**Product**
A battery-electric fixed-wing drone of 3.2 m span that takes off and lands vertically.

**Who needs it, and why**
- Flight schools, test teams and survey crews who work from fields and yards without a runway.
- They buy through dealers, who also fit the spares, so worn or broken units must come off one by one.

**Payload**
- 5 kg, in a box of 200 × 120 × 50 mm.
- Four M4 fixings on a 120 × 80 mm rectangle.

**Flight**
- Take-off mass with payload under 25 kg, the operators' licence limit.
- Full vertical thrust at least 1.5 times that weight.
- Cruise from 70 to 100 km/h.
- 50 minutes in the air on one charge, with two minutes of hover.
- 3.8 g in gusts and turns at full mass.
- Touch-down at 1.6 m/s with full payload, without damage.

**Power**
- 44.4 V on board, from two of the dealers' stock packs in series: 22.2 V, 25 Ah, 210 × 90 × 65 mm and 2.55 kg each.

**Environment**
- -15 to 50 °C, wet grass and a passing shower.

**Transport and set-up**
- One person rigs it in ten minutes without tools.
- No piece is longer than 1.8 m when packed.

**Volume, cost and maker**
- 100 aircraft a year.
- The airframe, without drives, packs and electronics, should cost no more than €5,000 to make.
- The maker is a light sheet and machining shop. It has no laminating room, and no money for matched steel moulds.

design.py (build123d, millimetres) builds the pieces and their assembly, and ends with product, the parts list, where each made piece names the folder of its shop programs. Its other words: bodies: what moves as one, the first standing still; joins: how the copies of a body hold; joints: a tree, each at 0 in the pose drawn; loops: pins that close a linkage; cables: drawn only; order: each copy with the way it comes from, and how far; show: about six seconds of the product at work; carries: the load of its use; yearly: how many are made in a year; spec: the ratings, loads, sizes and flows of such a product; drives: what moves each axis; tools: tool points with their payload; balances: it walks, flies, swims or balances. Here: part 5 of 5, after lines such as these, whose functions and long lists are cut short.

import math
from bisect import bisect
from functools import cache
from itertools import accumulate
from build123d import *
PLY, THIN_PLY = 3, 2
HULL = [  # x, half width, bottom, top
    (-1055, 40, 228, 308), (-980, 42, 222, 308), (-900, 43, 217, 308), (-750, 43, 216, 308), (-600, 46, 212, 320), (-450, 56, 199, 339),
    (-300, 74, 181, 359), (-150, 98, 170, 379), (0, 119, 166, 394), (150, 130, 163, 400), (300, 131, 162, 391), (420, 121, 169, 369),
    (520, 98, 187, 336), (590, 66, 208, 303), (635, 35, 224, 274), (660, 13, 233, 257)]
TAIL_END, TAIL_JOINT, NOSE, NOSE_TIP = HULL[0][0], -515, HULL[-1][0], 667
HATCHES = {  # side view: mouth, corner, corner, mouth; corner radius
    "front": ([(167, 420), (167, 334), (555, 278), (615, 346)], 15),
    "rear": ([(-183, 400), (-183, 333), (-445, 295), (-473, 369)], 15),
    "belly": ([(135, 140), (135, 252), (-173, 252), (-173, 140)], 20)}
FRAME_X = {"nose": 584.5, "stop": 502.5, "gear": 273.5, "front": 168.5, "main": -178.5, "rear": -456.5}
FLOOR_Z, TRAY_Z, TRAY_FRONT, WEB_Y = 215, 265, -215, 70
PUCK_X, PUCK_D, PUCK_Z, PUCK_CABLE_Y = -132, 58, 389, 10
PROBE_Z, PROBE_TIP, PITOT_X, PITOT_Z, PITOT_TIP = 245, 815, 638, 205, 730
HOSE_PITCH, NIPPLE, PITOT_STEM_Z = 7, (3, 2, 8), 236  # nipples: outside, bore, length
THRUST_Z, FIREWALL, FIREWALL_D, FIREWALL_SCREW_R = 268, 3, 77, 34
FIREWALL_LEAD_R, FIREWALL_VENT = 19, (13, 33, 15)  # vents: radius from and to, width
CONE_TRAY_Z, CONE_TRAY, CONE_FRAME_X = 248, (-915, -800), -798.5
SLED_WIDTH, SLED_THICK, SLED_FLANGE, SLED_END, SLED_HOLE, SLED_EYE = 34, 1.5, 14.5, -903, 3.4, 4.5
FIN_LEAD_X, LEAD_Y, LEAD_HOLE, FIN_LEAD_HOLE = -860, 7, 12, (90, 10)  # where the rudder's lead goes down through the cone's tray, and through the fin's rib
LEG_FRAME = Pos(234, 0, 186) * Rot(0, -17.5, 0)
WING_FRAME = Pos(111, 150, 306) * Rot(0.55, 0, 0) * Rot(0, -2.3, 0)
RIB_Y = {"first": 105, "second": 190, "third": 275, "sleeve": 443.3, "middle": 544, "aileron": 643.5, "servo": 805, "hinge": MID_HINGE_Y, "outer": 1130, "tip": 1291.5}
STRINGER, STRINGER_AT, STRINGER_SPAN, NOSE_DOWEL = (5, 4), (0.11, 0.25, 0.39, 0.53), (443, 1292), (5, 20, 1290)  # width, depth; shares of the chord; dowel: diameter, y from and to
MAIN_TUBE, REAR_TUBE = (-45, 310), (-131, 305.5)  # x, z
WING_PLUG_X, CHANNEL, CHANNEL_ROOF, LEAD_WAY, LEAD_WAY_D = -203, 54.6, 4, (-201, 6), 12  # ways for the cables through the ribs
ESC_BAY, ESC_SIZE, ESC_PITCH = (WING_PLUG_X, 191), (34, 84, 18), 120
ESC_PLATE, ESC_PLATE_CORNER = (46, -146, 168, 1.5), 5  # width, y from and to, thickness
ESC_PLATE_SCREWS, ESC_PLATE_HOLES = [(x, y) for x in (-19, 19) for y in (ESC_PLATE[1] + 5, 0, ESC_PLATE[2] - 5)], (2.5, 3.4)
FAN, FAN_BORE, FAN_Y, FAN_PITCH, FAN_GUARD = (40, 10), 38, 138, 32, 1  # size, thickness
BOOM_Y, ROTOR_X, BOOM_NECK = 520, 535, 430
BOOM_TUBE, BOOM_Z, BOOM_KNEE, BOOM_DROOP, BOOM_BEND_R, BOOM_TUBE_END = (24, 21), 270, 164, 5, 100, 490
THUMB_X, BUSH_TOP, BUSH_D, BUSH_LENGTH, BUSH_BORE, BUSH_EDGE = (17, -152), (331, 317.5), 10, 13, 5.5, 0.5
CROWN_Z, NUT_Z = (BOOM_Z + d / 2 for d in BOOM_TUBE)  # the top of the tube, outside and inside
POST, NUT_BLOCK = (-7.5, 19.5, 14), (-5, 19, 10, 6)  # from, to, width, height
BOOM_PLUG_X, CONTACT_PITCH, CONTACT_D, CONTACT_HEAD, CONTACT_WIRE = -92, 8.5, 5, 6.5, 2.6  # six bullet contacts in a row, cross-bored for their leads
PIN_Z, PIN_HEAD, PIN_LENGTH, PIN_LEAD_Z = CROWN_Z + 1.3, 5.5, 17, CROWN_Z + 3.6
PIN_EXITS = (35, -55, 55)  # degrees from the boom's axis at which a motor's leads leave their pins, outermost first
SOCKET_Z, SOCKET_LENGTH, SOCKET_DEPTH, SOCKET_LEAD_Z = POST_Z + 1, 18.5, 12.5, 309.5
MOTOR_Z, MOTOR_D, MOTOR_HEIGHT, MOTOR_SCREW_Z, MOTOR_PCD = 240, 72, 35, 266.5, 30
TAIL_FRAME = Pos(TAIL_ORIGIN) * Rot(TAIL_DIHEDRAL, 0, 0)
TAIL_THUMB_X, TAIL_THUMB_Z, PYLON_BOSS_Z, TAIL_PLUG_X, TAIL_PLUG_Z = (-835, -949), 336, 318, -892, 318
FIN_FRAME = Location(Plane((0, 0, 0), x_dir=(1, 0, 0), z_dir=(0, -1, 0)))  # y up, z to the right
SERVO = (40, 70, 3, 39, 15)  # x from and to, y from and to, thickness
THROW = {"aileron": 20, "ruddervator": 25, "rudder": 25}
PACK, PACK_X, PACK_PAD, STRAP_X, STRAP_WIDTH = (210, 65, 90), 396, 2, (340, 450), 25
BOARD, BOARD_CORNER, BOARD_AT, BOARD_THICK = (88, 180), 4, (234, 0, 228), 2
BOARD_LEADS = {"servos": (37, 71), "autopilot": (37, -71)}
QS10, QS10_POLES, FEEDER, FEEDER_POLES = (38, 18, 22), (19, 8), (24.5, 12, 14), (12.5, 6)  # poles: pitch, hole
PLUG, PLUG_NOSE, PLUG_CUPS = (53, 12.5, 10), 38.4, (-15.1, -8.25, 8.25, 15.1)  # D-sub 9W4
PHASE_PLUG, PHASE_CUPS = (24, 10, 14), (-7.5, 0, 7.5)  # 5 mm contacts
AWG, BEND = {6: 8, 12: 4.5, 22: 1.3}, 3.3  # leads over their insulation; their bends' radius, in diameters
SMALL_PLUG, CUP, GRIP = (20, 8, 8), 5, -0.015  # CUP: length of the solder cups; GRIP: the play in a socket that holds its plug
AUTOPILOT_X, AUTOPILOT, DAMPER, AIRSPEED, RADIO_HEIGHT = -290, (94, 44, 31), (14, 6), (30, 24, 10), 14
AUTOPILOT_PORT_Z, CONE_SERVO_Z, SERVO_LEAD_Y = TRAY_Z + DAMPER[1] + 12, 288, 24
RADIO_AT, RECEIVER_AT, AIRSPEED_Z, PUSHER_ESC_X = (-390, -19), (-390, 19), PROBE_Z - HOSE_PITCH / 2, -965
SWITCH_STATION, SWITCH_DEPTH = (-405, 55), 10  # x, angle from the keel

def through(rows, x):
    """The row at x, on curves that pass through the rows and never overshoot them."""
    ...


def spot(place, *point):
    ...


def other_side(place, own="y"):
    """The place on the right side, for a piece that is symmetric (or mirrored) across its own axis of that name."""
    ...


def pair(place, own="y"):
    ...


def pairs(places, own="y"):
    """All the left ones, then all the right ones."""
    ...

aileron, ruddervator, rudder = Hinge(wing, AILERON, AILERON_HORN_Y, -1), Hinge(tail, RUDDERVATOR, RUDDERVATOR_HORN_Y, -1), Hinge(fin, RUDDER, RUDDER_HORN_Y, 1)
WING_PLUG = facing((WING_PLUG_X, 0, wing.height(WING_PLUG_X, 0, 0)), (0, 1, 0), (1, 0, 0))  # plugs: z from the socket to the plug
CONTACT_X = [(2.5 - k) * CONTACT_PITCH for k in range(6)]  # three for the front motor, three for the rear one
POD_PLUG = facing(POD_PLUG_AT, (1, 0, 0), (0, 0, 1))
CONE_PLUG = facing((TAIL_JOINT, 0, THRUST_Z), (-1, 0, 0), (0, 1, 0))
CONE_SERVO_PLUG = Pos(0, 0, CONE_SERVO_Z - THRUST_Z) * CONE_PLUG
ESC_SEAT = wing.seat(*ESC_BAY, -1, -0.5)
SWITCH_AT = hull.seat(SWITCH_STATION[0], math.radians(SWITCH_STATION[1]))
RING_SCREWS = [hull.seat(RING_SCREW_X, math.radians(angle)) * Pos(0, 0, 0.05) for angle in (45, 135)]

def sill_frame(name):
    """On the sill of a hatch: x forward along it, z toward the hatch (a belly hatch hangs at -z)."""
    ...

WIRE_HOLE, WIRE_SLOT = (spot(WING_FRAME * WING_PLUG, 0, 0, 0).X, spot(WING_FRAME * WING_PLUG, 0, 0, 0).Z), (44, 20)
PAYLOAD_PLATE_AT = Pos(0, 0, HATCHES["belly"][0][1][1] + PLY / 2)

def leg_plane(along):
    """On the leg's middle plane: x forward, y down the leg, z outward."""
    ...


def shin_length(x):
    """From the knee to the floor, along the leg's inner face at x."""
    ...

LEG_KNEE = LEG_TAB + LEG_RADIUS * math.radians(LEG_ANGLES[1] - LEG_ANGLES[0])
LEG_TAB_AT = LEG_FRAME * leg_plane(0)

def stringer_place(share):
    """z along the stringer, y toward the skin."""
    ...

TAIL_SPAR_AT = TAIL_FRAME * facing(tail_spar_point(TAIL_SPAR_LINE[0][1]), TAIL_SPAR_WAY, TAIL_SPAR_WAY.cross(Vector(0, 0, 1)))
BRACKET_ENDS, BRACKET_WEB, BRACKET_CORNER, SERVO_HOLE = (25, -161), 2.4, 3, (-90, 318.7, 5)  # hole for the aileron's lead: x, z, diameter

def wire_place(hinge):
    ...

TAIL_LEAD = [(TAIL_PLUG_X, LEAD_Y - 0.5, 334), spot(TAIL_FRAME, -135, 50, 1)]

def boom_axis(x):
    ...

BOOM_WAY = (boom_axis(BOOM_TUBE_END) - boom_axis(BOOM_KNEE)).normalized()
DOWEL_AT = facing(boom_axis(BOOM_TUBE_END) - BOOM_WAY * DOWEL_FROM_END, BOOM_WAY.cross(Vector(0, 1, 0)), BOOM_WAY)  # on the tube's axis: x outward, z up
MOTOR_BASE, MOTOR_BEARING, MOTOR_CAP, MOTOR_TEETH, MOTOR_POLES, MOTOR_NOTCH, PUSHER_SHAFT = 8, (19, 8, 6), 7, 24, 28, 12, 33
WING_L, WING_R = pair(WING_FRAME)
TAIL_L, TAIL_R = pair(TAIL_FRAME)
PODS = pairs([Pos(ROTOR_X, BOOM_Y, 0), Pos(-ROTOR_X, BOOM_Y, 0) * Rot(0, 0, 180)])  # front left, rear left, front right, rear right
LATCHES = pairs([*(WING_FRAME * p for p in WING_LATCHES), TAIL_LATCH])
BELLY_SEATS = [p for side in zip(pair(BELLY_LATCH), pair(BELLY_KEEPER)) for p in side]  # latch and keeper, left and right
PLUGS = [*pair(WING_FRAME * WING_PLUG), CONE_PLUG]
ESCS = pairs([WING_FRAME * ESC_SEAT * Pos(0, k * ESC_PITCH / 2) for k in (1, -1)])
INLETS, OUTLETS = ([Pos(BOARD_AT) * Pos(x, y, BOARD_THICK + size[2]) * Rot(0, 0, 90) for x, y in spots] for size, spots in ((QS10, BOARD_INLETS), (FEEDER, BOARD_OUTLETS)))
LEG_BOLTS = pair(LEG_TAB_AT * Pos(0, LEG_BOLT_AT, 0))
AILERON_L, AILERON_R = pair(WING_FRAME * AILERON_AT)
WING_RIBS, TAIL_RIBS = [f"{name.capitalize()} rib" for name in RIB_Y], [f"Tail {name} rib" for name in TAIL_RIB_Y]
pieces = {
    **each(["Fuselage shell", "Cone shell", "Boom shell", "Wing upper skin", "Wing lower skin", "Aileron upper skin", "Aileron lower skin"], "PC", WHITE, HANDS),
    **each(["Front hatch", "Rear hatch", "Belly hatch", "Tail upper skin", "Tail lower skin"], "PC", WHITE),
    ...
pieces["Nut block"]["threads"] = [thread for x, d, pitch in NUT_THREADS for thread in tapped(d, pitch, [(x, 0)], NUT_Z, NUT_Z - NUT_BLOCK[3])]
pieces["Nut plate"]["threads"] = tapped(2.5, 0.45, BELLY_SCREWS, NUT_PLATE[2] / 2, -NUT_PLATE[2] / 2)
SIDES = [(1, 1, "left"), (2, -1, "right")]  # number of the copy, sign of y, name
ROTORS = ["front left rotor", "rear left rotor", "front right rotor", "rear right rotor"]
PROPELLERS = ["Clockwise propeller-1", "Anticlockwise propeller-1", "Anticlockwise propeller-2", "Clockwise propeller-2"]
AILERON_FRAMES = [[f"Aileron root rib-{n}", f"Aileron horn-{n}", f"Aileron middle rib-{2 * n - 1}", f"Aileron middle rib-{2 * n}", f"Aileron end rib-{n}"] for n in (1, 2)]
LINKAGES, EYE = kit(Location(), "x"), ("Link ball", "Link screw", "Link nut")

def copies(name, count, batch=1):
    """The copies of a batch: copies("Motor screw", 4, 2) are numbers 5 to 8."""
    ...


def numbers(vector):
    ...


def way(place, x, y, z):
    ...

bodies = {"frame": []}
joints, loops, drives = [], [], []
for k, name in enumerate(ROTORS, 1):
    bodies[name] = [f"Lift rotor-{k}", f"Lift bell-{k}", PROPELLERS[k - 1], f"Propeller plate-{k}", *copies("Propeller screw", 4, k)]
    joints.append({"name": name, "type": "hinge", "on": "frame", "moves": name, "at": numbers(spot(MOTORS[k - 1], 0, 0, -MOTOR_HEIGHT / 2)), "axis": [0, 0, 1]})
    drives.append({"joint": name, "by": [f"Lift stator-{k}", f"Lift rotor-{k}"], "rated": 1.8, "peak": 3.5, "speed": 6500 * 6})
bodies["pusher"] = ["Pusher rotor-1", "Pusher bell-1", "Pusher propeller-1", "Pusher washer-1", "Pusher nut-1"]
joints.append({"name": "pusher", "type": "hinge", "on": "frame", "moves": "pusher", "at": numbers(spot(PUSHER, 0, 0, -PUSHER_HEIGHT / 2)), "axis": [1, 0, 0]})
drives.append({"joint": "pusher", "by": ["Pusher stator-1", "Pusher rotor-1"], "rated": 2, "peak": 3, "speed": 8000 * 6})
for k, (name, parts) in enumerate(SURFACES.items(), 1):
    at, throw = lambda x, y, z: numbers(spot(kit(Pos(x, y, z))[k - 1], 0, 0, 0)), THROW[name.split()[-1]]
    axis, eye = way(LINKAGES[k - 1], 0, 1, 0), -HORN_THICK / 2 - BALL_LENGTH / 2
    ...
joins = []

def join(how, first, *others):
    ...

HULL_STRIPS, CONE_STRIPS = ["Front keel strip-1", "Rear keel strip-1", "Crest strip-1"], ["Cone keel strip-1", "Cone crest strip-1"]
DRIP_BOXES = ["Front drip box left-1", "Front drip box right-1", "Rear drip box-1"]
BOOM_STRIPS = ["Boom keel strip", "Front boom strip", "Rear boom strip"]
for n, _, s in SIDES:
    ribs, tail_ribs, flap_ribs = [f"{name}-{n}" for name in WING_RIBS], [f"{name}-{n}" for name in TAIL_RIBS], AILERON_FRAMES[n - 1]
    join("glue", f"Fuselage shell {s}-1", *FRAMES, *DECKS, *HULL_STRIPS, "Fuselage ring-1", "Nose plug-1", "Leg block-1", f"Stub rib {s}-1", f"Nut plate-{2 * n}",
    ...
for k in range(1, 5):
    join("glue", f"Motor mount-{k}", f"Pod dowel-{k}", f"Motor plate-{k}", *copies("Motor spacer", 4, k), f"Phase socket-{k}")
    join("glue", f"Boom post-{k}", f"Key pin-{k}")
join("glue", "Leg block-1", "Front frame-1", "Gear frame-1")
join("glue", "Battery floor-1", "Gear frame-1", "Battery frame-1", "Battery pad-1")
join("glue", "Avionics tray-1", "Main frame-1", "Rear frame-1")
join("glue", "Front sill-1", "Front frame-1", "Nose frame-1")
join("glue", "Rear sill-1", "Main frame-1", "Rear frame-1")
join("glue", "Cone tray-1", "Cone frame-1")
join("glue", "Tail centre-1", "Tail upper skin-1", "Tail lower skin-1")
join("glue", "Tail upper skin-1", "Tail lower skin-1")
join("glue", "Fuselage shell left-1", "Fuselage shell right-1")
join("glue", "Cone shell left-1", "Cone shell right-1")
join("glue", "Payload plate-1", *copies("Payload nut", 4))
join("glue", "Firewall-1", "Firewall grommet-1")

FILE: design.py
for hatch in ("Front", "Rear"):
    join("glue", f"{hatch} hatch-1", f"{hatch} hatch frame-1", f"{hatch} hatch former-1")
    join("glue", f"{hatch} sill-1", f"{hatch} hatch seal-1")
join("glue", "Belly hatch-1", "Belly hatch frame-1")
for k, box in enumerate(DRIP_BOXES, 1):
    join("glue", box, f"{box.split()[0]} hatch-1", f"{box.split()[0]} hatch former-1", f"Hatch bolt case-{k}")
join("glue", "Fuselage ring-1", "Power socket-3", "Servo socket-2")
join("glue", "Cone ring-1", "Power plug-3", "Servo plug-2", *copies("Joint peg", 2))
join("glue", "Tail seat-1", "Servo socket-1")
join("glue", "Tail centre-1", "Servo plug-1")
join("glue", "Fin frame-1", "Rudder wire-1")  # silicone
join("glue", "Nose plug-1", "Nose probe-1", "Chin probe-1", "Pitot nipple-1")
join("glue", "Nose frame-1", "Airspeed sensor-1")  # double-sided foam tape
# The hatch bolts are sprung: they shoot into the frames, and a finger draws them back; they stand shut
for k, frame in enumerate(("Front frame-1", "Front frame-1", "Rear frame-1"), 1):
    join("glue", frame, f"Bolt striker-{k}")
    join("snap", f"Hatch bolt-{k}", frame, f"Bolt striker-{k}")
join("glue", "Battery floor-1", *copies("Battery strap", 2))  # the straps pass through its slots, which take the pull; a spot of glue keeps them there
# Antenna, radios and autopilot sit on double-sided foam tape and self-adhesive pads, and can be peeled off
join("glue", "Antenna seat-1", "Satellite antenna-1")
join("glue", "Avionics tray-1", "Telemetry radio-1", "Receiver-1", *copies("Damping pad", 4))
join("glue", "Autopilot-1", *copies("Damping pad", 4))
join("solder", "Power board-1", *copies("Battery socket", 2), *copies("Feeder socket", 5))
for kind, count in (("Battery", 2), ("Feeder", 5), ("Phase", 4)):
    for k in range(1, count + 1):
        join("press", f"{kind} socket-{k}", f"{kind} plug-{k}")  # sprung contacts, plugged and pulled by hand
for k in range(1, 13):
    join("press", f"Boom socket-{k}", f"Boom pin-{k}")  # likewise
# The inserts are knurled brass, melted in with an iron
join("press", "Leg block-1", *copies("Board insert", 4))
join("press", "Motor ring-1", *copies("Firewall insert", 4))
join("press", "Tail seat-1", *copies("Pylon insert", 2))

# ---------------------------------------------------------------- order of assembly
# The cables have no step: they are laid in before each shell or skin closes over them
UP, DOWN, FORE, AFT, LEFT, RIGHT = [0, 0, 1], [0, 0, -1], [1, 0, 0], [-1, 0, 0], [0, 1, 0], [0, -1, 0]


def put(names, direction=None, travel=60, **more):
    names = [names] if isinstance(names, str) else list(names)
    return {"put": names, **({"from": direction, "travel": travel} if direction else {}), **more}


def group(name, steps, direction, travel, **more):
    return [{"group": name, "steps": steps}, put("@" + name, direction, travel, **more)]


def linkage_steps(k):
    out, side = way(LINKAGES[k - 1], 0, 0, 1), way(LINKAGES[k - 1], 0, -1, 0)
    balls, screws, nuts = ([f"{part}-{n}" for n in (k, k + 5)] for part in EYE)
    return [put([f"Servo case-{k}", f"Servo output-{k}"], out), put(copies("Servo screw", 3, k), out, 30), put(f"Servo cover-{k}", out), put(copies("Cover screw", 4, k), out, 30),
            put([f"Pushrod-{k}", *balls], out), put(screws, side, 14), put(nuts, [-v for v in side], 8)]


def aileron_steps(n, s):
    place, ribs = (AILERON_L, AILERON_R)[n - 1], AILERON_FRAMES[n - 1]
    up, span = way(place, 0, 0, 1), way(place, 0, 1 if n == 1 else -1, 0)
    inner = [put(f"Hinge tube-{2 * n - 1}"), *(put(name, span, 330) for name in ribs[:3])]
    outer = [put(f"Hinge tube-{2 * n}"), *(put(name, span, 330) for name in ribs[3:])]
    return [put(f"Aileron lower skin {s}-1"), *group(f"{s} inner hinge", inner, up, 40), *group(f"{s} outer hinge", outer, up, 40), put(f"Aileron upper skin {s}-1", up)]


def wing_steps(n, sign, s):
    frame = (WING_L, WING_R)[n - 1]
    out, inboard, up, down, aft = [0, sign, 0], [0, -sign, 0], way(frame, 0, 0, 1), way(frame, 0, 0, -1), way(frame, -1, 0, 0)
    span, ribs = way(frame, 0, sign, 0), [f"{name}-{n}" for name in WING_RIBS]
    hinge, cooled = way(pair(WING_FRAME * wire_place(aileron))[n - 1], 0, 0, 1), way(ESCS[2 * n - 1], 0, 0, 1)
    return [put(f"Main sleeve-{n}"), put(f"Root rib {s}-1", inboard, 80), put(f"Rear sleeve-{n}", out, 100), *(put(name, out, 360) for name in ribs[:3]),
            *group(f"{s} bracket", [put(f"Boom bracket {s}-1"), *group(f"{s} sockets", [put(f"Socket block-{n}"), put(copies("Boom socket", 6, n), inboard, 20)], inboard, 30)], out, 100),
            put(f"Spar adapter-{n}", out, 120), put(f"Wing spar-{n}", out, 120), *(put(name, out, 550) for name in ribs[3:8]),
            put(f"Tip spar-{n}", span, 200), *(put(name, span, 200) for name in ribs[8:]), put(f"Aileron web-{n}", aft, 120), put(f"Power plug-{n}", way(frame, 0, -sign, 0)),
            *(put(name, way(pair(WING_FRAME * stringer_place(share), "x")[n - 1], 0, 1, 0), 20) for name, share in zip(copies("Stringer", len(STRINGER_AT), n), STRINGER_AT)),
            put(f"Wing dowel-{n}", way(frame, 1, 0, 0), 20), *group(f"{s} aileron", aileron_steps(n, s), aft, 80), put(f"Aileron wire-{n}", hinge, 780),
            *group(f"{s} wing underside", [put(f"Wing lower skin {s}-1"), put([f"Wing servo bay {s}-1", f"Controller bay {s}-1"], up)], down, 100),
            put(f"Wing upper skin {s}-1", up, 100), put(copies("Screw bush", 2, n), UP, 30),
            *group(f"{s} controllers", [put(f"Cooling plate-{n}"), put(copies("Lift controller", 2, n), [-v for v in cooled]),
                                        put(copies("Controller screw", 4, n), cooled, 30), put(f"Cooling fan-{n}", cooled, 30), put(copies("Fan screw", 4, n), cooled, 30),
                                        put(copies("Fan nut", 4, n), [-v for v in cooled], 15)], cooled, 60),
            put(copies("Plate screw", len(ESC_PLATE_SCREWS), n), cooled, 30), *linkage_steps(n)]


def tail_steps():
    frame, skin, tips, surfaces = [put("Tail centre-1"), put("Servo plug-1", DOWN)], [put("Tail lower skin-1")], [], []
    for (n, _, s), place, spar, wire in zip(SIDES, (TAIL_L, TAIL_R), pair(TAIL_SPAR_AT), pair(TAIL_FRAME * wire_place(ruddervator))):
        frame += [put(f"Tail spar-{n}", way(spar, 0, 0, 1), 80), *(put(f"{name}-{n}", way(spar, 0, 0, 1), 200) for name in TAIL_RIBS[:3]),
                  put(f"Tail web-{n}", way(place, -1, 0, 0), 20), put(f"Tail dowel-{n}", way(place, 1, 0, 0), 20)]
        skin += [put(f"Tail servo bay {s}-1", way(place, 0, 0, 1))]
        tips += [put(f"Tail tip rib-{n}", way(place, 0, 0, 1), 40)]
        surfaces += [put(f"Ruddervator {s}-1", way(place, -1, 0, 0), 80), put(f"Ruddervator wire-{n}", way(wire, 0, 0, 1), 460), *linkage_steps(n + 2)]
    return [*frame, *group("tail underside", skin, DOWN, 140), *tips, put("Tail upper skin-1", UP, 140), *surfaces]


def boom_steps(n):
    steps = [put(f"Boom tube-{n}")]
    for k, x, end in zip((2 * n - 1, 2 * n), THUMB_X, (1, -1)):  # each nut block is slid in on a rod, from the nearer end
        path = [[0, 0, BOOM_Z - NUT_Z + NUT_BLOCK[3] / 2], [end * (BOOM_KNEE + 7) - x, 0, 0], [end * 360 * BOOM_WAY.X, 0, 360 * BOOM_WAY.Z]]
        steps += [put(f"Nut block-{k}", path=path), put(f"Boom post-{k}", UP, 30), put(f"Post screw-{k}", UP, 30), put(f"Key pin-{k}", UP, 30)]
    steps += group(f"boom {n}, saddle", [put(f"Boom saddle-{n}"), put(copies("Boom pin", 6, n), DOWN, 40), put(f"Plug floor-{n}", DOWN, 30)], UP, 60)
    motors = []
    for k in (2 * n - 1, 2 * n):
        place = PODS[k - 1]
        steps += [put(f"Motor mount-{k}", way(place, *BOOM_WAY), 90), put(f"Pod dowel-{k}", way(place * DOWEL_AT, 0, 0, -1)),
                  put(f"Phase socket-{k}", path=[way(place, 22, 0, 0), [0, 0, -60]]), put(f"Motor plate-{k}", DOWN)]
        motors += [put(f"Phase plug-{k}", path=[way(place, 9, 0, 0), [0, 0, -60]]), put(copies("Motor spacer", 4, k), UP),
                   put([f"Lift stator-{k}", f"Lift winding-{k}", *copies("Lift bearing", 2, k), f"Lift bell-{k}", f"Lift rotor-{k}"], DOWN), put(copies("Motor screw", 4, k), UP),
                   put(PROPELLERS[k - 1], DOWN), put(f"Propeller plate-{k}", DOWN), put(copies("Propeller screw", 4, k), DOWN, 30)]
    right = [put(f"Boom shell right-{n}"), put([f"{name}-{n}" for name in BOOM_STRIPS], LEFT)]
    return [*steps, *group(f"boom {n}, right half", right, RIGHT, 100), put(f"Boom shell left-{n}", LEFT, 100), *motors]


def shell_steps(n, sign, s):
    """What goes into a half of the fuselage while it is open."""
    seat, inward = pair(SWITCH_AT)[n - 1], [0, -sign, 0]
    part, nut = [("Arming switch-1", "Switch nut-1"), ("Antenna socket-1", "Antenna nut-1")][n - 1]
    return [put(f"Fuselage shell {s}-1"), put(f"Stub rib {s}-1", inward, 200), put(f"Balancing eye-{n}", UP, 30), put(f"Nut plate-{2 * n}", inward, 150),
            put(part, way(seat, 0, 0, -1), 25), put(f"Lock washer-{n}", way(seat, 0, 0, 1), 20), put(nut, way(seat, 0, 0, 1), 20)]


def hatch_steps(name, bolts):
    """Its tongue goes in first; it swings down until the sprung bolts snap in."""
    title, down = name.capitalize(), way(sill_frame(name), 0, 0, -1)
    x = {"front": FRAME_X["nose"] + 4, "rear": HATCHES["rear"][0][0][0]}[name]
    steps = [put(f"{title} hatch-1"), put(f"{title} hatch former-1", down, 100),
             *(step for k in bolts for step in group(f"bolt {k}", [put(DRIP_BOXES[k - 1]), put([f"Hatch bolt case-{k}", f"Hatch bolt-{k}"], UP, 40)], DOWN, 100)),
             put(f"{title} hatch frame-1", down)]
    return group(f"{name} hatch", steps, way(sill_frame(name), -0.3, 0, 1), 200, turn={"at": [x, 0, through(HULL, x)[2]], "axis": LEFT, "angle": 12})


order = [
    # fuselage: the plywood is tabbed together on the bench and goes into the right half, then the left half over it
    *shell_steps(*SIDES[1]), put(HULL_STRIPS, LEFT, 300),
    *group("skeleton", [
        put("Payload plate-1"), put(copies("Payload nut", 4), UP, 15), put(copies("Wing web", 2), UP, 100), put("Main frame-1", AFT),
        *(put(name, FORE) for name in ("Front frame-1", "Leg block-1", "Gear frame-1", "Battery floor-1", "Battery frame-1")),
        *(put(name, way(sill_frame("front"), 1, 0, 0), 20) for name in ("Front sill-1", "Nose frame-1")),
        put("Avionics tray-1", AFT), put("Rear sill-1", way(sill_frame("rear"), -1, 0, 0), 20), put("Rear frame-1", AFT),
        put(copies("Bolt striker", 3), FORE, 20)], LEFT, 300),
    put("Fuselage ring-1", LEFT, 300), *group("nose", [put("Nose plug-1"), put("Pitot nipple-1", AFT, 20)], LEFT, 300),
    *group("left half", shell_steps(*SIDES[0]), LEFT, 200), put(["Main centre sleeve-1", "Rear centre sleeve-1"], LEFT, 330),
    *(put(f"Power socket-{n}", way(PLUGS[n - 1], 0, 0, 1)) for n in (1, 2, 3)), put("Servo socket-2", AFT),
    put(["Antenna seat-1", "Front antenna pad-1", "Rear antenna pad-1"], UP), put("Satellite antenna-1", UP), put("Nose probe-1", FORE), put("Chin probe-1", DOWN),
    *(put(f"Leg {s}-1", way(pair(LEG_TAB_AT, "x")[n - 1], 0, 1, 0), 85) for n, _, s in SIDES),
    *(step for k, p in enumerate(LEG_BOLTS, 1) for step in (
        *(put(name, way(p, 0, 0, -1)) for name in (f"Leg spacer-{k}", f"Leg buffer-{k}", f"Leg plate-{2 * k}", f"Leg screw-{k}")),
        *(put(name, way(p, 0, 0, 1), 20) for name in (f"Leg plate-{2 * k - 1}", f"Leg nut-{k}")))),
    # electrics, through the two upper hatches
    put(copies("Board insert", 4), UP, 200), *group("power board", [put("Power board-1"), put([*copies("Battery socket", 2), *copies("Feeder socket", 5)], UP)], UP, 200),
    put([*copies("Board screw", 4), *copies("Feeder plug", 5)], UP, 200),
    put([*copies("Damping pad", 4), "Telemetry radio-1", "Receiver-1"], UP, 130), put("Autopilot-1", UP, 130),
    put("Airspeed sensor-1", path=[[-60, 0, 0], [0, 0, 150]]),
    *group("tail cone", [
        put("Cone shell right-1"), put(["Cone ring-1", "Motor ring-1", "Tail seat-1", "Fin frame-1", *CONE_STRIPS], LEFT, 120),
        *group("cone tray", [put("Cone frame-1"), put("Cone tray-1", AFT)], LEFT, 120),
        put("Cone shell left-1", LEFT, 80), *(put(f"Ring screw-{k}", way(p, 0, 0, 1), 30) for k, p in enumerate(pairs(RING_SCREWS), 1)),
        put([*copies("Joint peg", 2), "Power plug-3", "Servo plug-2"], FORE), put(copies("Firewall insert", 4), AFT, 30),
        put([*copies("Pylon insert", 2), "Servo socket-1"], UP),
        put("Rudder-1", way(FIN_FRAME * rudder.frame, -1, 0, 0), 80), put("Rudder wire-1", way(FIN_FRAME * rudder.frame, 0, -1, 0), 230), *linkage_steps(5),
        *group("pusher motor", [put("Firewall-1"), put(["Pusher stator-1", "Pusher winding-1", *copies("Pusher bearing", 2), "Pusher bell-1", "Pusher rotor-1"], AFT),
                                put(["Controller sled-1", "Firewall grommet-1"], FORE), put(copies("Pusher screw", 4), FORE, 30),
                                put("Pusher controller-1", UP), put(copies("Controller screw", 2, 5), DOWN, 30)], AFT, 170),
        put(copies("Firewall screw", 4), AFT, 90), put("Pusher propeller-1", AFT), put("Pusher washer-1", AFT), put("Pusher nut-1", AFT)], AFT, 60),
    *group("V-tail", tail_steps(), UP, 80), put(copies("Tail thumb screw", 2), UP),
    # wings on their joiners, booms under them, then latches, packs and hatches
    put(["Main joiner-1", "Rear joiner-1"], LEFT, 760),
    *(step for n, sign, s in SIDES for step in group(f"{s} wing", wing_steps(n, sign, s), [0, sign, 0], 460)),
    *(step for n, _, s in SIDES for step in [*group(f"{s} boom", boom_steps(n), DOWN, 100), put([f"Front thumb screw-{n}", f"Rear thumb screw-{n}"], UP, 80)]),
    *group("belly hatch", [put("Belly hatch-1"), *(put(f"Nut plate-{2 * n - 1}", path=[[0, -sign * 30, 0], [0, 0, 100]]) for n, sign, _ in SIDES),
                           put("Belly hatch frame-1", UP)], DOWN, 120),
    *(step for k, p in enumerate(LATCHES, 1) for step in (put([f"Toggle latch-{k}", f"Latch keeper-{k}"], way(p, 0, 0, 1), 20),
                                                            put(copies("Latch screw", 4, k), way(p, 0, 0, 1), 25))),
    *(put([f"Belly latch-{n}", f"Belly keeper-{n}"], [0, sign, 0], 20) for n, sign, _ in SIDES),
    *(put(copies("Belly latch screw", 2, k), way(p, 0, 0, 1), 15) for k, p in enumerate(BELLY_SEATS, 1)),
    put("Battery pad-1", UP, 220), *(put(name, UP, 220) for name in copies("Battery pack", 2)),
    put(copies("Battery strap", 2), in_place="tied"),  # threaded through the floor before the packs go in, and closed over them now
    put(copies("Battery plug", 2), UP, 200),
    put(["Front hatch seal-1", "Rear hatch seal-1"], UP, 200), *hatch_steps("front", (1, 2)), *hatch_steps("rear", (3,)),
]

# ---------------------------------------------------------------- cables
# Rails
#   44.4 V  two 6S packs in series (250 A, 500 A for 10 s), by 6 AWG leads and QS10 plugs to the power board and through its shunt: with full payload 94 A in
#           hover, 160 A in transition, 293 A for a moment with all five motors at full power, 16 A in cruise. Each controller has its own fuse and 90 A plug:
#           a lift controller 60 A, one 12 AWG pair and two 60 A contacts at the wing's root; the pusher's 80 A, two pairs side by side and all four 60 A
#           contacts of the tail joint. Pulling a battery plug cuts every drive.
#   12 V    from the inboard controller of each wing, to that wing's fan (0.13 A), which runs while the packs are plugged in
#   7.4 V   three rails of 5 A, for the ailerons (4 A at most), the ruddervators (4 A) and the rudder (2 A), to three banks of the autopilot's outputs
#   5 V     3 A, to the autopilot, which feeds radios and sensors. Current and voltage readings have a return wire of their own.
#           Each of the four has its own step-down converter and 2 A fuse, ahead of the controllers' fuses: a short in a drive leaves the controls alive.
# Loads
#   lift motors 1 to 4  lift controllers 1 to 4, 80 A: three 12 AWG phases, by 60 A contacts (120 A peak) at the boom and in the pod; throttle by the wing's loom;
#                       0.053 N m/A: 34 A in the motor at rated torque and 66 A at peak, where it is limited; 24 A each from the rail in hover, 57 A at most
#   pusher motor        pusher controller, 100 A: three 12 AWG phases; throttle by the tail's loom;
#                       0.048 N m/A: 42 A at rated torque and 63 A at peak; the controller limits motor and rail to 65 A
#   five servos         autopilot outputs: ailerons by the wings' looms, rudder by the tail's loom, ruddervators by a loom of their own
#   satellite antenna, airspeed sensor, radio, receiver: one lead each to the autopilot; a coaxial lead from the radio to its socket for an outside antenna
#   arming switch       autopilot's safety input; while it is off, no controller gets a throttle signal
# The leads of motors, controllers and servos have a coil or fold, so that each comes out far enough to be unplugged.
# Solder cups are sleeved with heat-shrink. A loom is drawn as one cable, and the plugs at the autopilot, sensors, servos and controllers are left out
POWER, PHASES = ("red rubber", "black rubber"), ("yellow rubber", "black rubber", "red rubber")
SIGNAL, SERVO_LEAD, HOSE = ("dark grey plastic",), ("#5a3a22 plastic", "red plastic", "#e07818 plastic"), ("clear",)
LANE = AWG[12] + 0.1  # from phase to phase on the boom's tube
POST_LANES = [(9.3, 15.1), (-9.4, 13), (9.85, 10.6)]  # where they pass a post: y and z from the tube's axis
PAIR_AT, PAIR_PITCH, PHASE_PITCH = sum(PLUG_CUPS[2:]) / 2, PLUG_CUPS[3] - PLUG_CUPS[2], PHASE_CUPS[2]
cables = []


def run(d, cores, *corners, across=None, level=False, ends=(None, None)):
    """From corner to corner, with round bends. Cores lie side by side (level, or across that way), or three in a bundle; at the ends they may fan out to a plug's pitch."""
    points, pitch = [Vector(c) for c in corners], d + 0.1
    ways = [(b - a).normalized() for a, b in zip(points, points[1:])]
    bundle = len(cores) == 3 and not (across or level)
    lay = [(-0.5, -0.29), (0, 0.58), (0.5, -0.29)] if bundle else [(k - (len(cores) - 1) / 2, 0) for k in range(len(cores))]
    across = Vector(across or ways[0].cross(Vector(UP) if level else ways[1])).normalized()
    stops = [(points[0], ways[0], across, ends[0] or pitch)]
    for p, before, after in zip(points[1:], ways, ways[1:]):
        axis, angle = before.cross(after).normalized(), before.get_angle(after)
        inner = pitch * max((across * a + before.cross(across) * b).dot(axis.cross(before)) for a, b in lay)
        cut = (BEND * d + inner) * math.tan(math.radians(angle / 2))
        turned = after.cross(Vector(UP)).normalized() if level else across.rotate(Axis((0, 0, 0), axis), angle)
        stops += [(p - before * cut, before, across, pitch), (p + after * cut, after, across := turned, pitch)]
    stops.append((points[-1], ways[-1], across, ends[1] or pitch))
    for finish, (a, b) in zip(cores, lay):
        cables.append({"d": d, "finish": finish, "through": [["frame", numbers(p + (u * a + w.cross(u) * b) * gap), numbers(w)] for p, w, u, gap in stops]})


def port(x, y, z=AUTOPILOT_PORT_Z):
    return AUTOPILOT_X + x, y, z


def in_wing(x, y, z):
    """So far ahead of the wing's plug, and above the controllers' middle."""
    return spot(WING_FRAME, ESC_BAY[0] + x, y, spot(ESC_SEAT, x, y - ESC_BAY[1], -ESC_SIZE[2] / 2).Z + z)


def coil(x, y, z, width, length, rise):
    """One turn in the wing, which a lead enters and leaves outward."""
    return [in_wing(x - a * width, y + b * length, z + rise * k / 3) for k, (a, b) in enumerate(((0, 1), (1, 1), (1, 0), (0, 0)))]


def servo_lead(hinge, frame, *corners):
    return [spot(frame * hinge.linkage, x, y, -2) for x, y in (*corners, (SERVO[1], SERVO_LEAD_Y))]


SERVO_FOLD = [(70, 85), (70, 60), (81, 60), (81, 110), (92, 110), (92, SERVO_LEAD_Y)]
BOARD_TOP, FEEDER_Z, LOOM_Y, LOOM_Z = BOARD_AT[2] + BOARD_THICK, 289, 42, 262
ESC_ENDS = [ESC_BAY[1] + a * ESC_PITCH / 2 + b * ESC_SIZE[1] / 2 for a in (-1, 1) for b in (-1, 1)]
for n, sign, _ in SIDES:
    def on_side(d, cores, *corners, **more):
        run(d, cores, *((p.X, sign * p.Y, p.Z) for p in map(Vector, corners)), **more)

    wing_socket = lambda x, back: [spot(WING_FRAME * WING_PLUG, x, 0, z) for z in (-92, -back)]
    wing_plug = lambda x, back, to, z=0: [spot(WING_FRAME * WING_PLUG, x, -z, y) for y in (back, to)]
    boom_socket = lambda k: [(BOOM_PLUG_X + CONTACT_X[3 * k + 1], BOOM_Y - y, SOCKET_LEAD_Z) for y in (23, CONTACT_HEAD / 2)]
    # pack to board; board and autopilot to the wing's socket
    top = spot(INLETS[0], 0, 0, QS10[2])
    on_side(AWG[6], POWER, top, (top.X, top.Y, 336), (top.X + 54, top.Y, 336), (top.X + 54, top.Y, FLOOR_Z + PACK_PAD + PACK[2]), ends=(QS10_POLES[0], None))
    for outlet, y, x in zip(OUTLETS, (28, 14), (PAIR_AT, -PAIR_AT)):
        top, inside = spot(outlet, 0, 0, FEEDER[2]), wing_socket(x, PLUG[2] + CUP)
        on_side(AWG[12], POWER[::-1], top, (top.X, top.Y, FEEDER_Z), (60, y, FEEDER_Z), (inside[0].X, y, FEEDER_Z), *inside, ends=(FEEDER_POLES[0], PAIR_PITCH))
    on_side(4, SIGNAL, port(37.5, 13), port(37.5, 13, 318), (WIRE_HOLE[0], 25, 318), *wing_socket(0, PLUG[2]))
    # in the wing: power and throttle to both controllers, their phases to the boom's sockets, the aileron's servo
    on_side(AWG[12], POWER, *wing_plug(PAIR_AT, PLUG[2] + CUP, 30), *coil(18, 30, 7, 38, 38, -7), in_wing(9, ESC_ENDS[0], 0), level=True, ends=(PAIR_PITCH, None))
    on_side(AWG[12], POWER, *wing_plug(-PAIR_AT, PLUG[2] + CUP, 30), in_wing(-19, 62, 13), in_wing(-2, 110, 13), in_wing(-11, ESC_ENDS[1] + 5, 13),
            in_wing(-11, ESC_ENDS[2] - 8, 0), in_wing(-11, ESC_ENDS[2], 0), level=True, ends=(PAIR_PITCH, None))
    on_side(2, SIGNAL, *wing_plug(3, PLUG[2], 16, 3), *coil(21, 40, 20, 17, 17, -5), in_wing(15, 72, 14), in_wing(15, 81, 6), in_wing(15, ESC_ENDS[0], 6))
    on_side(2, SIGNAL, *wing_plug(0, PLUG[2], 18, 3), in_wing(-8, 62, 17), in_wing(6, 110, 12), in_wing(-3, ESC_ENDS[1] + 5, 12), in_wing(-3, ESC_ENDS[2] - 8, 0), in_wing(-3, ESC_ENDS[2], 0))
    on_side(AWG[12], PHASES[::-sign], in_wing(8, ESC_ENDS[1], -3), in_wing(8, ESC_ENDS[1] + 8, -3), in_wing(8, ESC_ENDS[2] - 7, 13), in_wing(0, 250, 13), in_wing(19, 305, 15),
            *boom_socket(0), level=True, ends=(None, CONTACT_PITCH))
    on_side(AWG[12], PHASES[::sign], in_wing(-11, ESC_ENDS[3], 0), in_wing(-19, 318, 1), *coil(-19, 301, 1, -39, 40, 7), in_wing(-19, 326, 12),
            *boom_socket(1), level=True, ends=(None, CONTACT_PITCH))
    on_side(AWG[22], SERVO_LEAD, *wing_plug(-3, PLUG[2], 18, 3), in_wing(-11, 62, 18), in_wing(-21, 90, 17), in_wing(-21, 120, 12), in_wing(-21, 290, 11.5), (SERVO_HOLE[0] - 2, BOOM_Y - 25, 317),
            *((SERVO_HOLE[0], BOOM_Y + y, SERVO_HOLE[1]) for y in (-12, 9)), *(spot(WING_FRAME, LEAD_WAY[0], y, LEAD_WAY[1]) for y in (415, RIB_Y["aileron"] + 22)),
            *servo_lead(aileron, WING_FRAME, *SERVO_FOLD))
    on_side(2, SIGNAL, *(spot(WING_FRAME * ESC_SEAT, 0, y, z) for y, z in ((FAN_Y, ESC_PLATE[3]), (FAN_Y, -5.5), (ESC_PITCH / 2 + ESC_SIZE[1] / 2, -4))))
    # from the pins along the boom's tube, past a post and into the pod; from the plug there in a loop to the motor
    for k, end in enumerate((1, -1)):
        place, post = PODS[2 * n - 2 + k], end * THUMB_X[k]
        at = lambda x, y, z: (end * x, sign * BOOM_Y + end * y, boom_axis(x).Z + z)
        for finish, lane, pin, angle, (y, z) in zip(PHASES, (0, -1, 1), CONTACT_X, PIN_EXITS, POST_LANES):
            pin, aside, pod_cup = pin + end * BOOM_PLUG_X, LANE * lane, lambda z: spot(place * POD_PLUG, -PHASE_PITCH * lane, 0, z)
            leaving = lambda y: at(pin + y / math.tan(math.radians(angle)), y, PIN_LEAD_Z - BOOM_Z - abs(y) / 40)
            on_tube = lambda x: at(x, aside, 14.4 - 0.8 * abs(lane))
            corners = [leaving(CONTACT_HEAD / 2 * math.sin(math.radians(angle))), leaving(y)]
            if lane:  # both go down the tube's flanks
                corners += [at(pin + 18.5, y, PIN_LEAD_Z - BOOM_Z - 0.6), at(pin + 28, y, z)]
            elif end > 0:  # it keeps low where the wing is deepest
                corners[1:] = leaving(5.4), at(pin + 20, 5.4, 13.5), at(post - 45, 5.4, 13.5), at(post - 23, y, z)
            corners += [at(post + 12, y, z), *([at(post + 45, 8, 12.2), on_tube(post + 65)] if lane > 0 else [on_tube(post + 45)])]
            run(AWG[12], [finish], *corners, *([on_tube(BOOM_KNEE)] if end > 0 else []),
                at(BOOM_NECK + 14 - 2 * lane, aside, 14.8), spot(place, -69 - 2 * lane, 12 + aside, 259 - 1.5 * lane), *(pod_cup(-PHASE_PLUG[2] - CUP - back) for back in (9, 0)))
            loop = [(62 + 6 * lane, 27 + 1.5 * lane, 247 - 4.2 * lane), (62 + 6 * lane, -7.4 - aside, 246), (26, -7.4 - aside, 246), (26, -7.4 - aside, MOTOR_Z - MOTOR_BASE - 1)]
            run(AWG[12], [finish], *(pod_cup(PHASE_PLUG[2] + CUP + ahead) for ahead in (0, 15)), *(spot(place, *p) for p in loop))
    # through cone and pylon to the ruddervator's servo; autopilot to a radio
    run(AWG[22], SERVO_LEAD, *(spot(CONE_SERVO_PLUG, 4 * sign, 0, z) for z in (SMALL_PLUG[2], 20)), (-570, 21 * sign, 282), (-810, 21 * sign, 278),
        (TAIL_PLUG_X, sign * (LEAD_Y - 0.5), 282), (TAIL_PLUG_X, sign * (LEAD_Y - 0.5), TAIL_PLUG_Z - SMALL_PLUG[2]))
    on_side(AWG[22], SERVO_LEAD, (TAIL_PLUG_X, LEAD_Y - 0.5, TAIL_PLUG_Z + SMALL_PLUG[2]), *TAIL_LEAD, *servo_lead(ruddervator, TAIL_FRAME, *SERVO_FOLD))
    on_side(3, SIGNAL, port(-28.5, 13), port(-28.5, 13, 297), (RADIO_AT[0] + 15, RECEIVER_AT[1], 297), (RADIO_AT[0] + 15, RECEIVER_AT[1], TRAY_Z + RADIO_HEIGHT))

# to the tail joint, and on to the pusher and the rudder's servo
ESC_FRONT, ESC_Z, LEADS_Z = PUSHER_ESC_X + ESC_SIZE[1] / 2, CONE_TRAY_Z + SLED_THICK + ESC_SIZE[2] / 2, THRUST_Z + FIREWALL_LEAD_R
SLACK = [(-560, THRUST_Z), (-600, 296), (-740, 296), (-740, 264), (-660, 264), (-660, 232), (-745, 232), (-780, 262), (-805, 262),
         (-845, CONE_TRAY_Z + 4.5), (ESC_FRONT, CONE_TRAY_Z + 4.5)]  # x, z: a fold that lets the sled be drawn out
top, cups = spot(OUTLETS[4], 0, 0, FEEDER[2]), PLUG[2] + CUP
for sign in (-1, 1):  # two pairs side by side, with two leads in each cup of the feeder's plug
    x, y, rise = top.X + sign * LANE / 2, sign * PAIR_AT, sign * 3
    run(AWG[12], POWER, (x, 0, top.Z), (x, 0, 297 + rise), (110, 0, 280 + rise), (20, y / 2, 270 + rise), (-178, y / 2, 261), (-205, y / 2, 252), (-400, y, 252),
        (-456, y, 252), (-482, y, THRUST_Z), spot(CONE_PLUG, y, 0, -cups), across=LEFT, ends=(FEEDER_POLES[0], PAIR_PITCH))
    run(AWG[12], POWER, spot(CONE_PLUG, y, 0, cups), *((x, sign * 13.4, z) for x, z in SLACK[:-1]), (ESC_FRONT, sign * 11, SLACK[-1][1]), across=LEFT, ends=(PAIR_PITCH, None))
run(AWG[12], PHASES, (ESC_FRONT - ESC_SIZE[1], 0, ESC_Z), (-1017, 0, ESC_Z), (-1040, 0, LEADS_Z), (TAIL_END - FIREWALL - MOTOR_BASE - 1, 0, LEADS_Z))

run(4, SIGNAL, port(-37.5, 0), port(-37.5, 0, 302), (-420, 0, 284), (-450, 0, 272), (-480, 0, THRUST_Z), spot(CONE_PLUG, 0, 0, -PLUG[2]))
run(3, SIGNAL, port(-28.5, 0), port(-28.5, 0, 310), (-425, 7, 289), (-458, 7, 277), *(spot(CONE_SERVO_PLUG, 0, 0, -z) for z in (25, SMALL_PLUG[2])))
run(2, SIGNAL, spot(CONE_PLUG, -2, 0, PLUG[2]), *((x, -2, z) for x, z in SLACK))
run(AWG[22], SERVO_LEAD, spot(CONE_PLUG, 3, 0, PLUG[2]), *((x, 3, z) for x, z in SLACK[:-2]), (FIN_LEAD_X, 3, 260), (FIN_LEAD_X, 3, 225),
    *servo_lead(rudder, FIN_FRAME, *((FIN_LEAD_HOLE[0], y) for y in (62, SERVO_LEAD_Y))))
# autopilot to power board, satellite antenna, airspeed sensor and arming switch
for (x, y), last in zip(BOARD_LEADS.values(), ([port(28.5, LOOM_Y, 300), port(28.5, 13, 300), port(28.5, 13)], [(-215, -2, 278), port(37.5, 0, 318), port(37.5, 0)])):
    run(4, SIGNAL, (BOARD_AT[0] + x, y, BOARD_TOP), (BOARD_AT[0] + x, y, LOOM_Z), *((v, math.copysign(LOOM_Y, y), LOOM_Z) for v in (215, -190)), *last)
run(3, SIGNAL, port(28.5, 0), port(28.5, 0, 326), (-215, 0, 322), (-165, PUCK_CABLE_Y, 310), (PUCK_X, PUCK_CABLE_Y, 345), (PUCK_X, PUCK_CABLE_Y, PUCK_Z))
run(3, SIGNAL, port(28.5, -13), port(28.5, -13, 296), port(35, -48, 296), (-195, -LOOM_Y - 3, 270), (215, -LOOM_Y, 270), (282, -70, 270), (320, -70, AIRSPEED_Z), (510, -69, AIRSPEED_Z),
    (555, 0, AIRSPEED_Z), (FRAME_X["nose"] - PLY / 2 - AIRSPEED[2], 0, AIRSPEED_Z))
run(2.4, SIGNAL, port(-37.5, 13), port(-37.5, 13, 292), port(-37.5, 45, 292), port(-37.5, 43, 252), spot(SWITCH_AT, 0, 0, -25), spot(SWITCH_AT, 0, 0, -SWITCH_DEPTH))
# radio to its socket
run(2.4, SIGNAL, *((RADIO_AT[0] - 15, RADIO_AT[1], z) for z in (TRAY_Z + RADIO_HEIGHT, 292)), port(-37.5, -45, 292), port(-37.5, -43, 252),
    *(spot(other_side(SWITCH_AT), 0, 0, z) for z in (-25, -SWITCH_DEPTH)))
for z in (PROBE_Z, PROBE_Z - HOSE_PITCH):  # pushed onto the nipples: static pressure from the nose probe, total pressure from the chin probe
    run(5, HOSE, (FRAME_X["nose"] + PLY / 2 + 1, 0, z), (PITOT_X - 9, 0, z), across=LEFT)


def flight(turns, pusher=0, roll=0, pitch=0, yaw=0):
    throws = {"left aileron": roll, "right aileron": roll, "left ruddervator": pitch, "right ruddervator": -pitch, "rudder": yaw}
    return {**{name: 360 * turns * (-1 if "Clock" in propeller else 1) for name, propeller in zip(ROTORS, PROPELLERS)}, "pusher": 360 * pusher,
            **{f"{name} servo": share * THROW[name.split()[-1]] for name, share in throws.items()}}


product = {
    "name": "VTOL fixed-wing drone, 3.2 m span", "yearly": 100,
    "pieces": pieces, "bodies": bodies, "joins": joins, "joints": joints, "loops": loops, "drives": drives, "cables": cables, "order": order,
    "balances": True,
    "tools": [{"on": "Payload plate-1", "at": [-10, 0, PAYLOAD_PLATE_AT.position.Z - PLY / 2], "payload_kg": 5}],
    "carries": [{"on": ["Payload plate-1"], "newtons": 49}],
    "show": [{"move": flight(4), "seconds": 1.6, "steady": True}, {"move": flight(7, 3, pitch=0.6), "seconds": 1.3, "steady": True},
             {"move": flight(7, 6, 1, 1, 1), "seconds": 1.1, "steady": True}, {"move": flight(7, 9, -1, -1, -1), "seconds": 1.2, "steady": True},
             {"move": flight(9, 10), "seconds": 1, "steady": True}],
    "spec": {"grams": 16100, "size": [None, 3200, None], "volts": 44.4,
             "loads": [{"on": "Motor mount-1", "newtons": 103, "way": UP, "at": [ROTOR_X, BOOM_Y, MOTOR_Z]},  # a rotor's full thrust
                       {"on": "Wing spar-1", "newtons": 220, "way": UP, "at": [MAIN_TUBE[0], 1020, MAIN_TUBE[1]]},  # the lift beyond the sleeve, at 23 kg and 3.8 g
                       # touching down at 1.6 m/s with full payload: 12 J over 43 mm, 470 MPa in the leg
                       {"on": "Leg left-1", "newtons": 400, "way": UP, "at": numbers(spot(LEG_FRAME * leg_plane(LEG_KNEE), 0, shin_length(0) - 3, 0))}]},
}
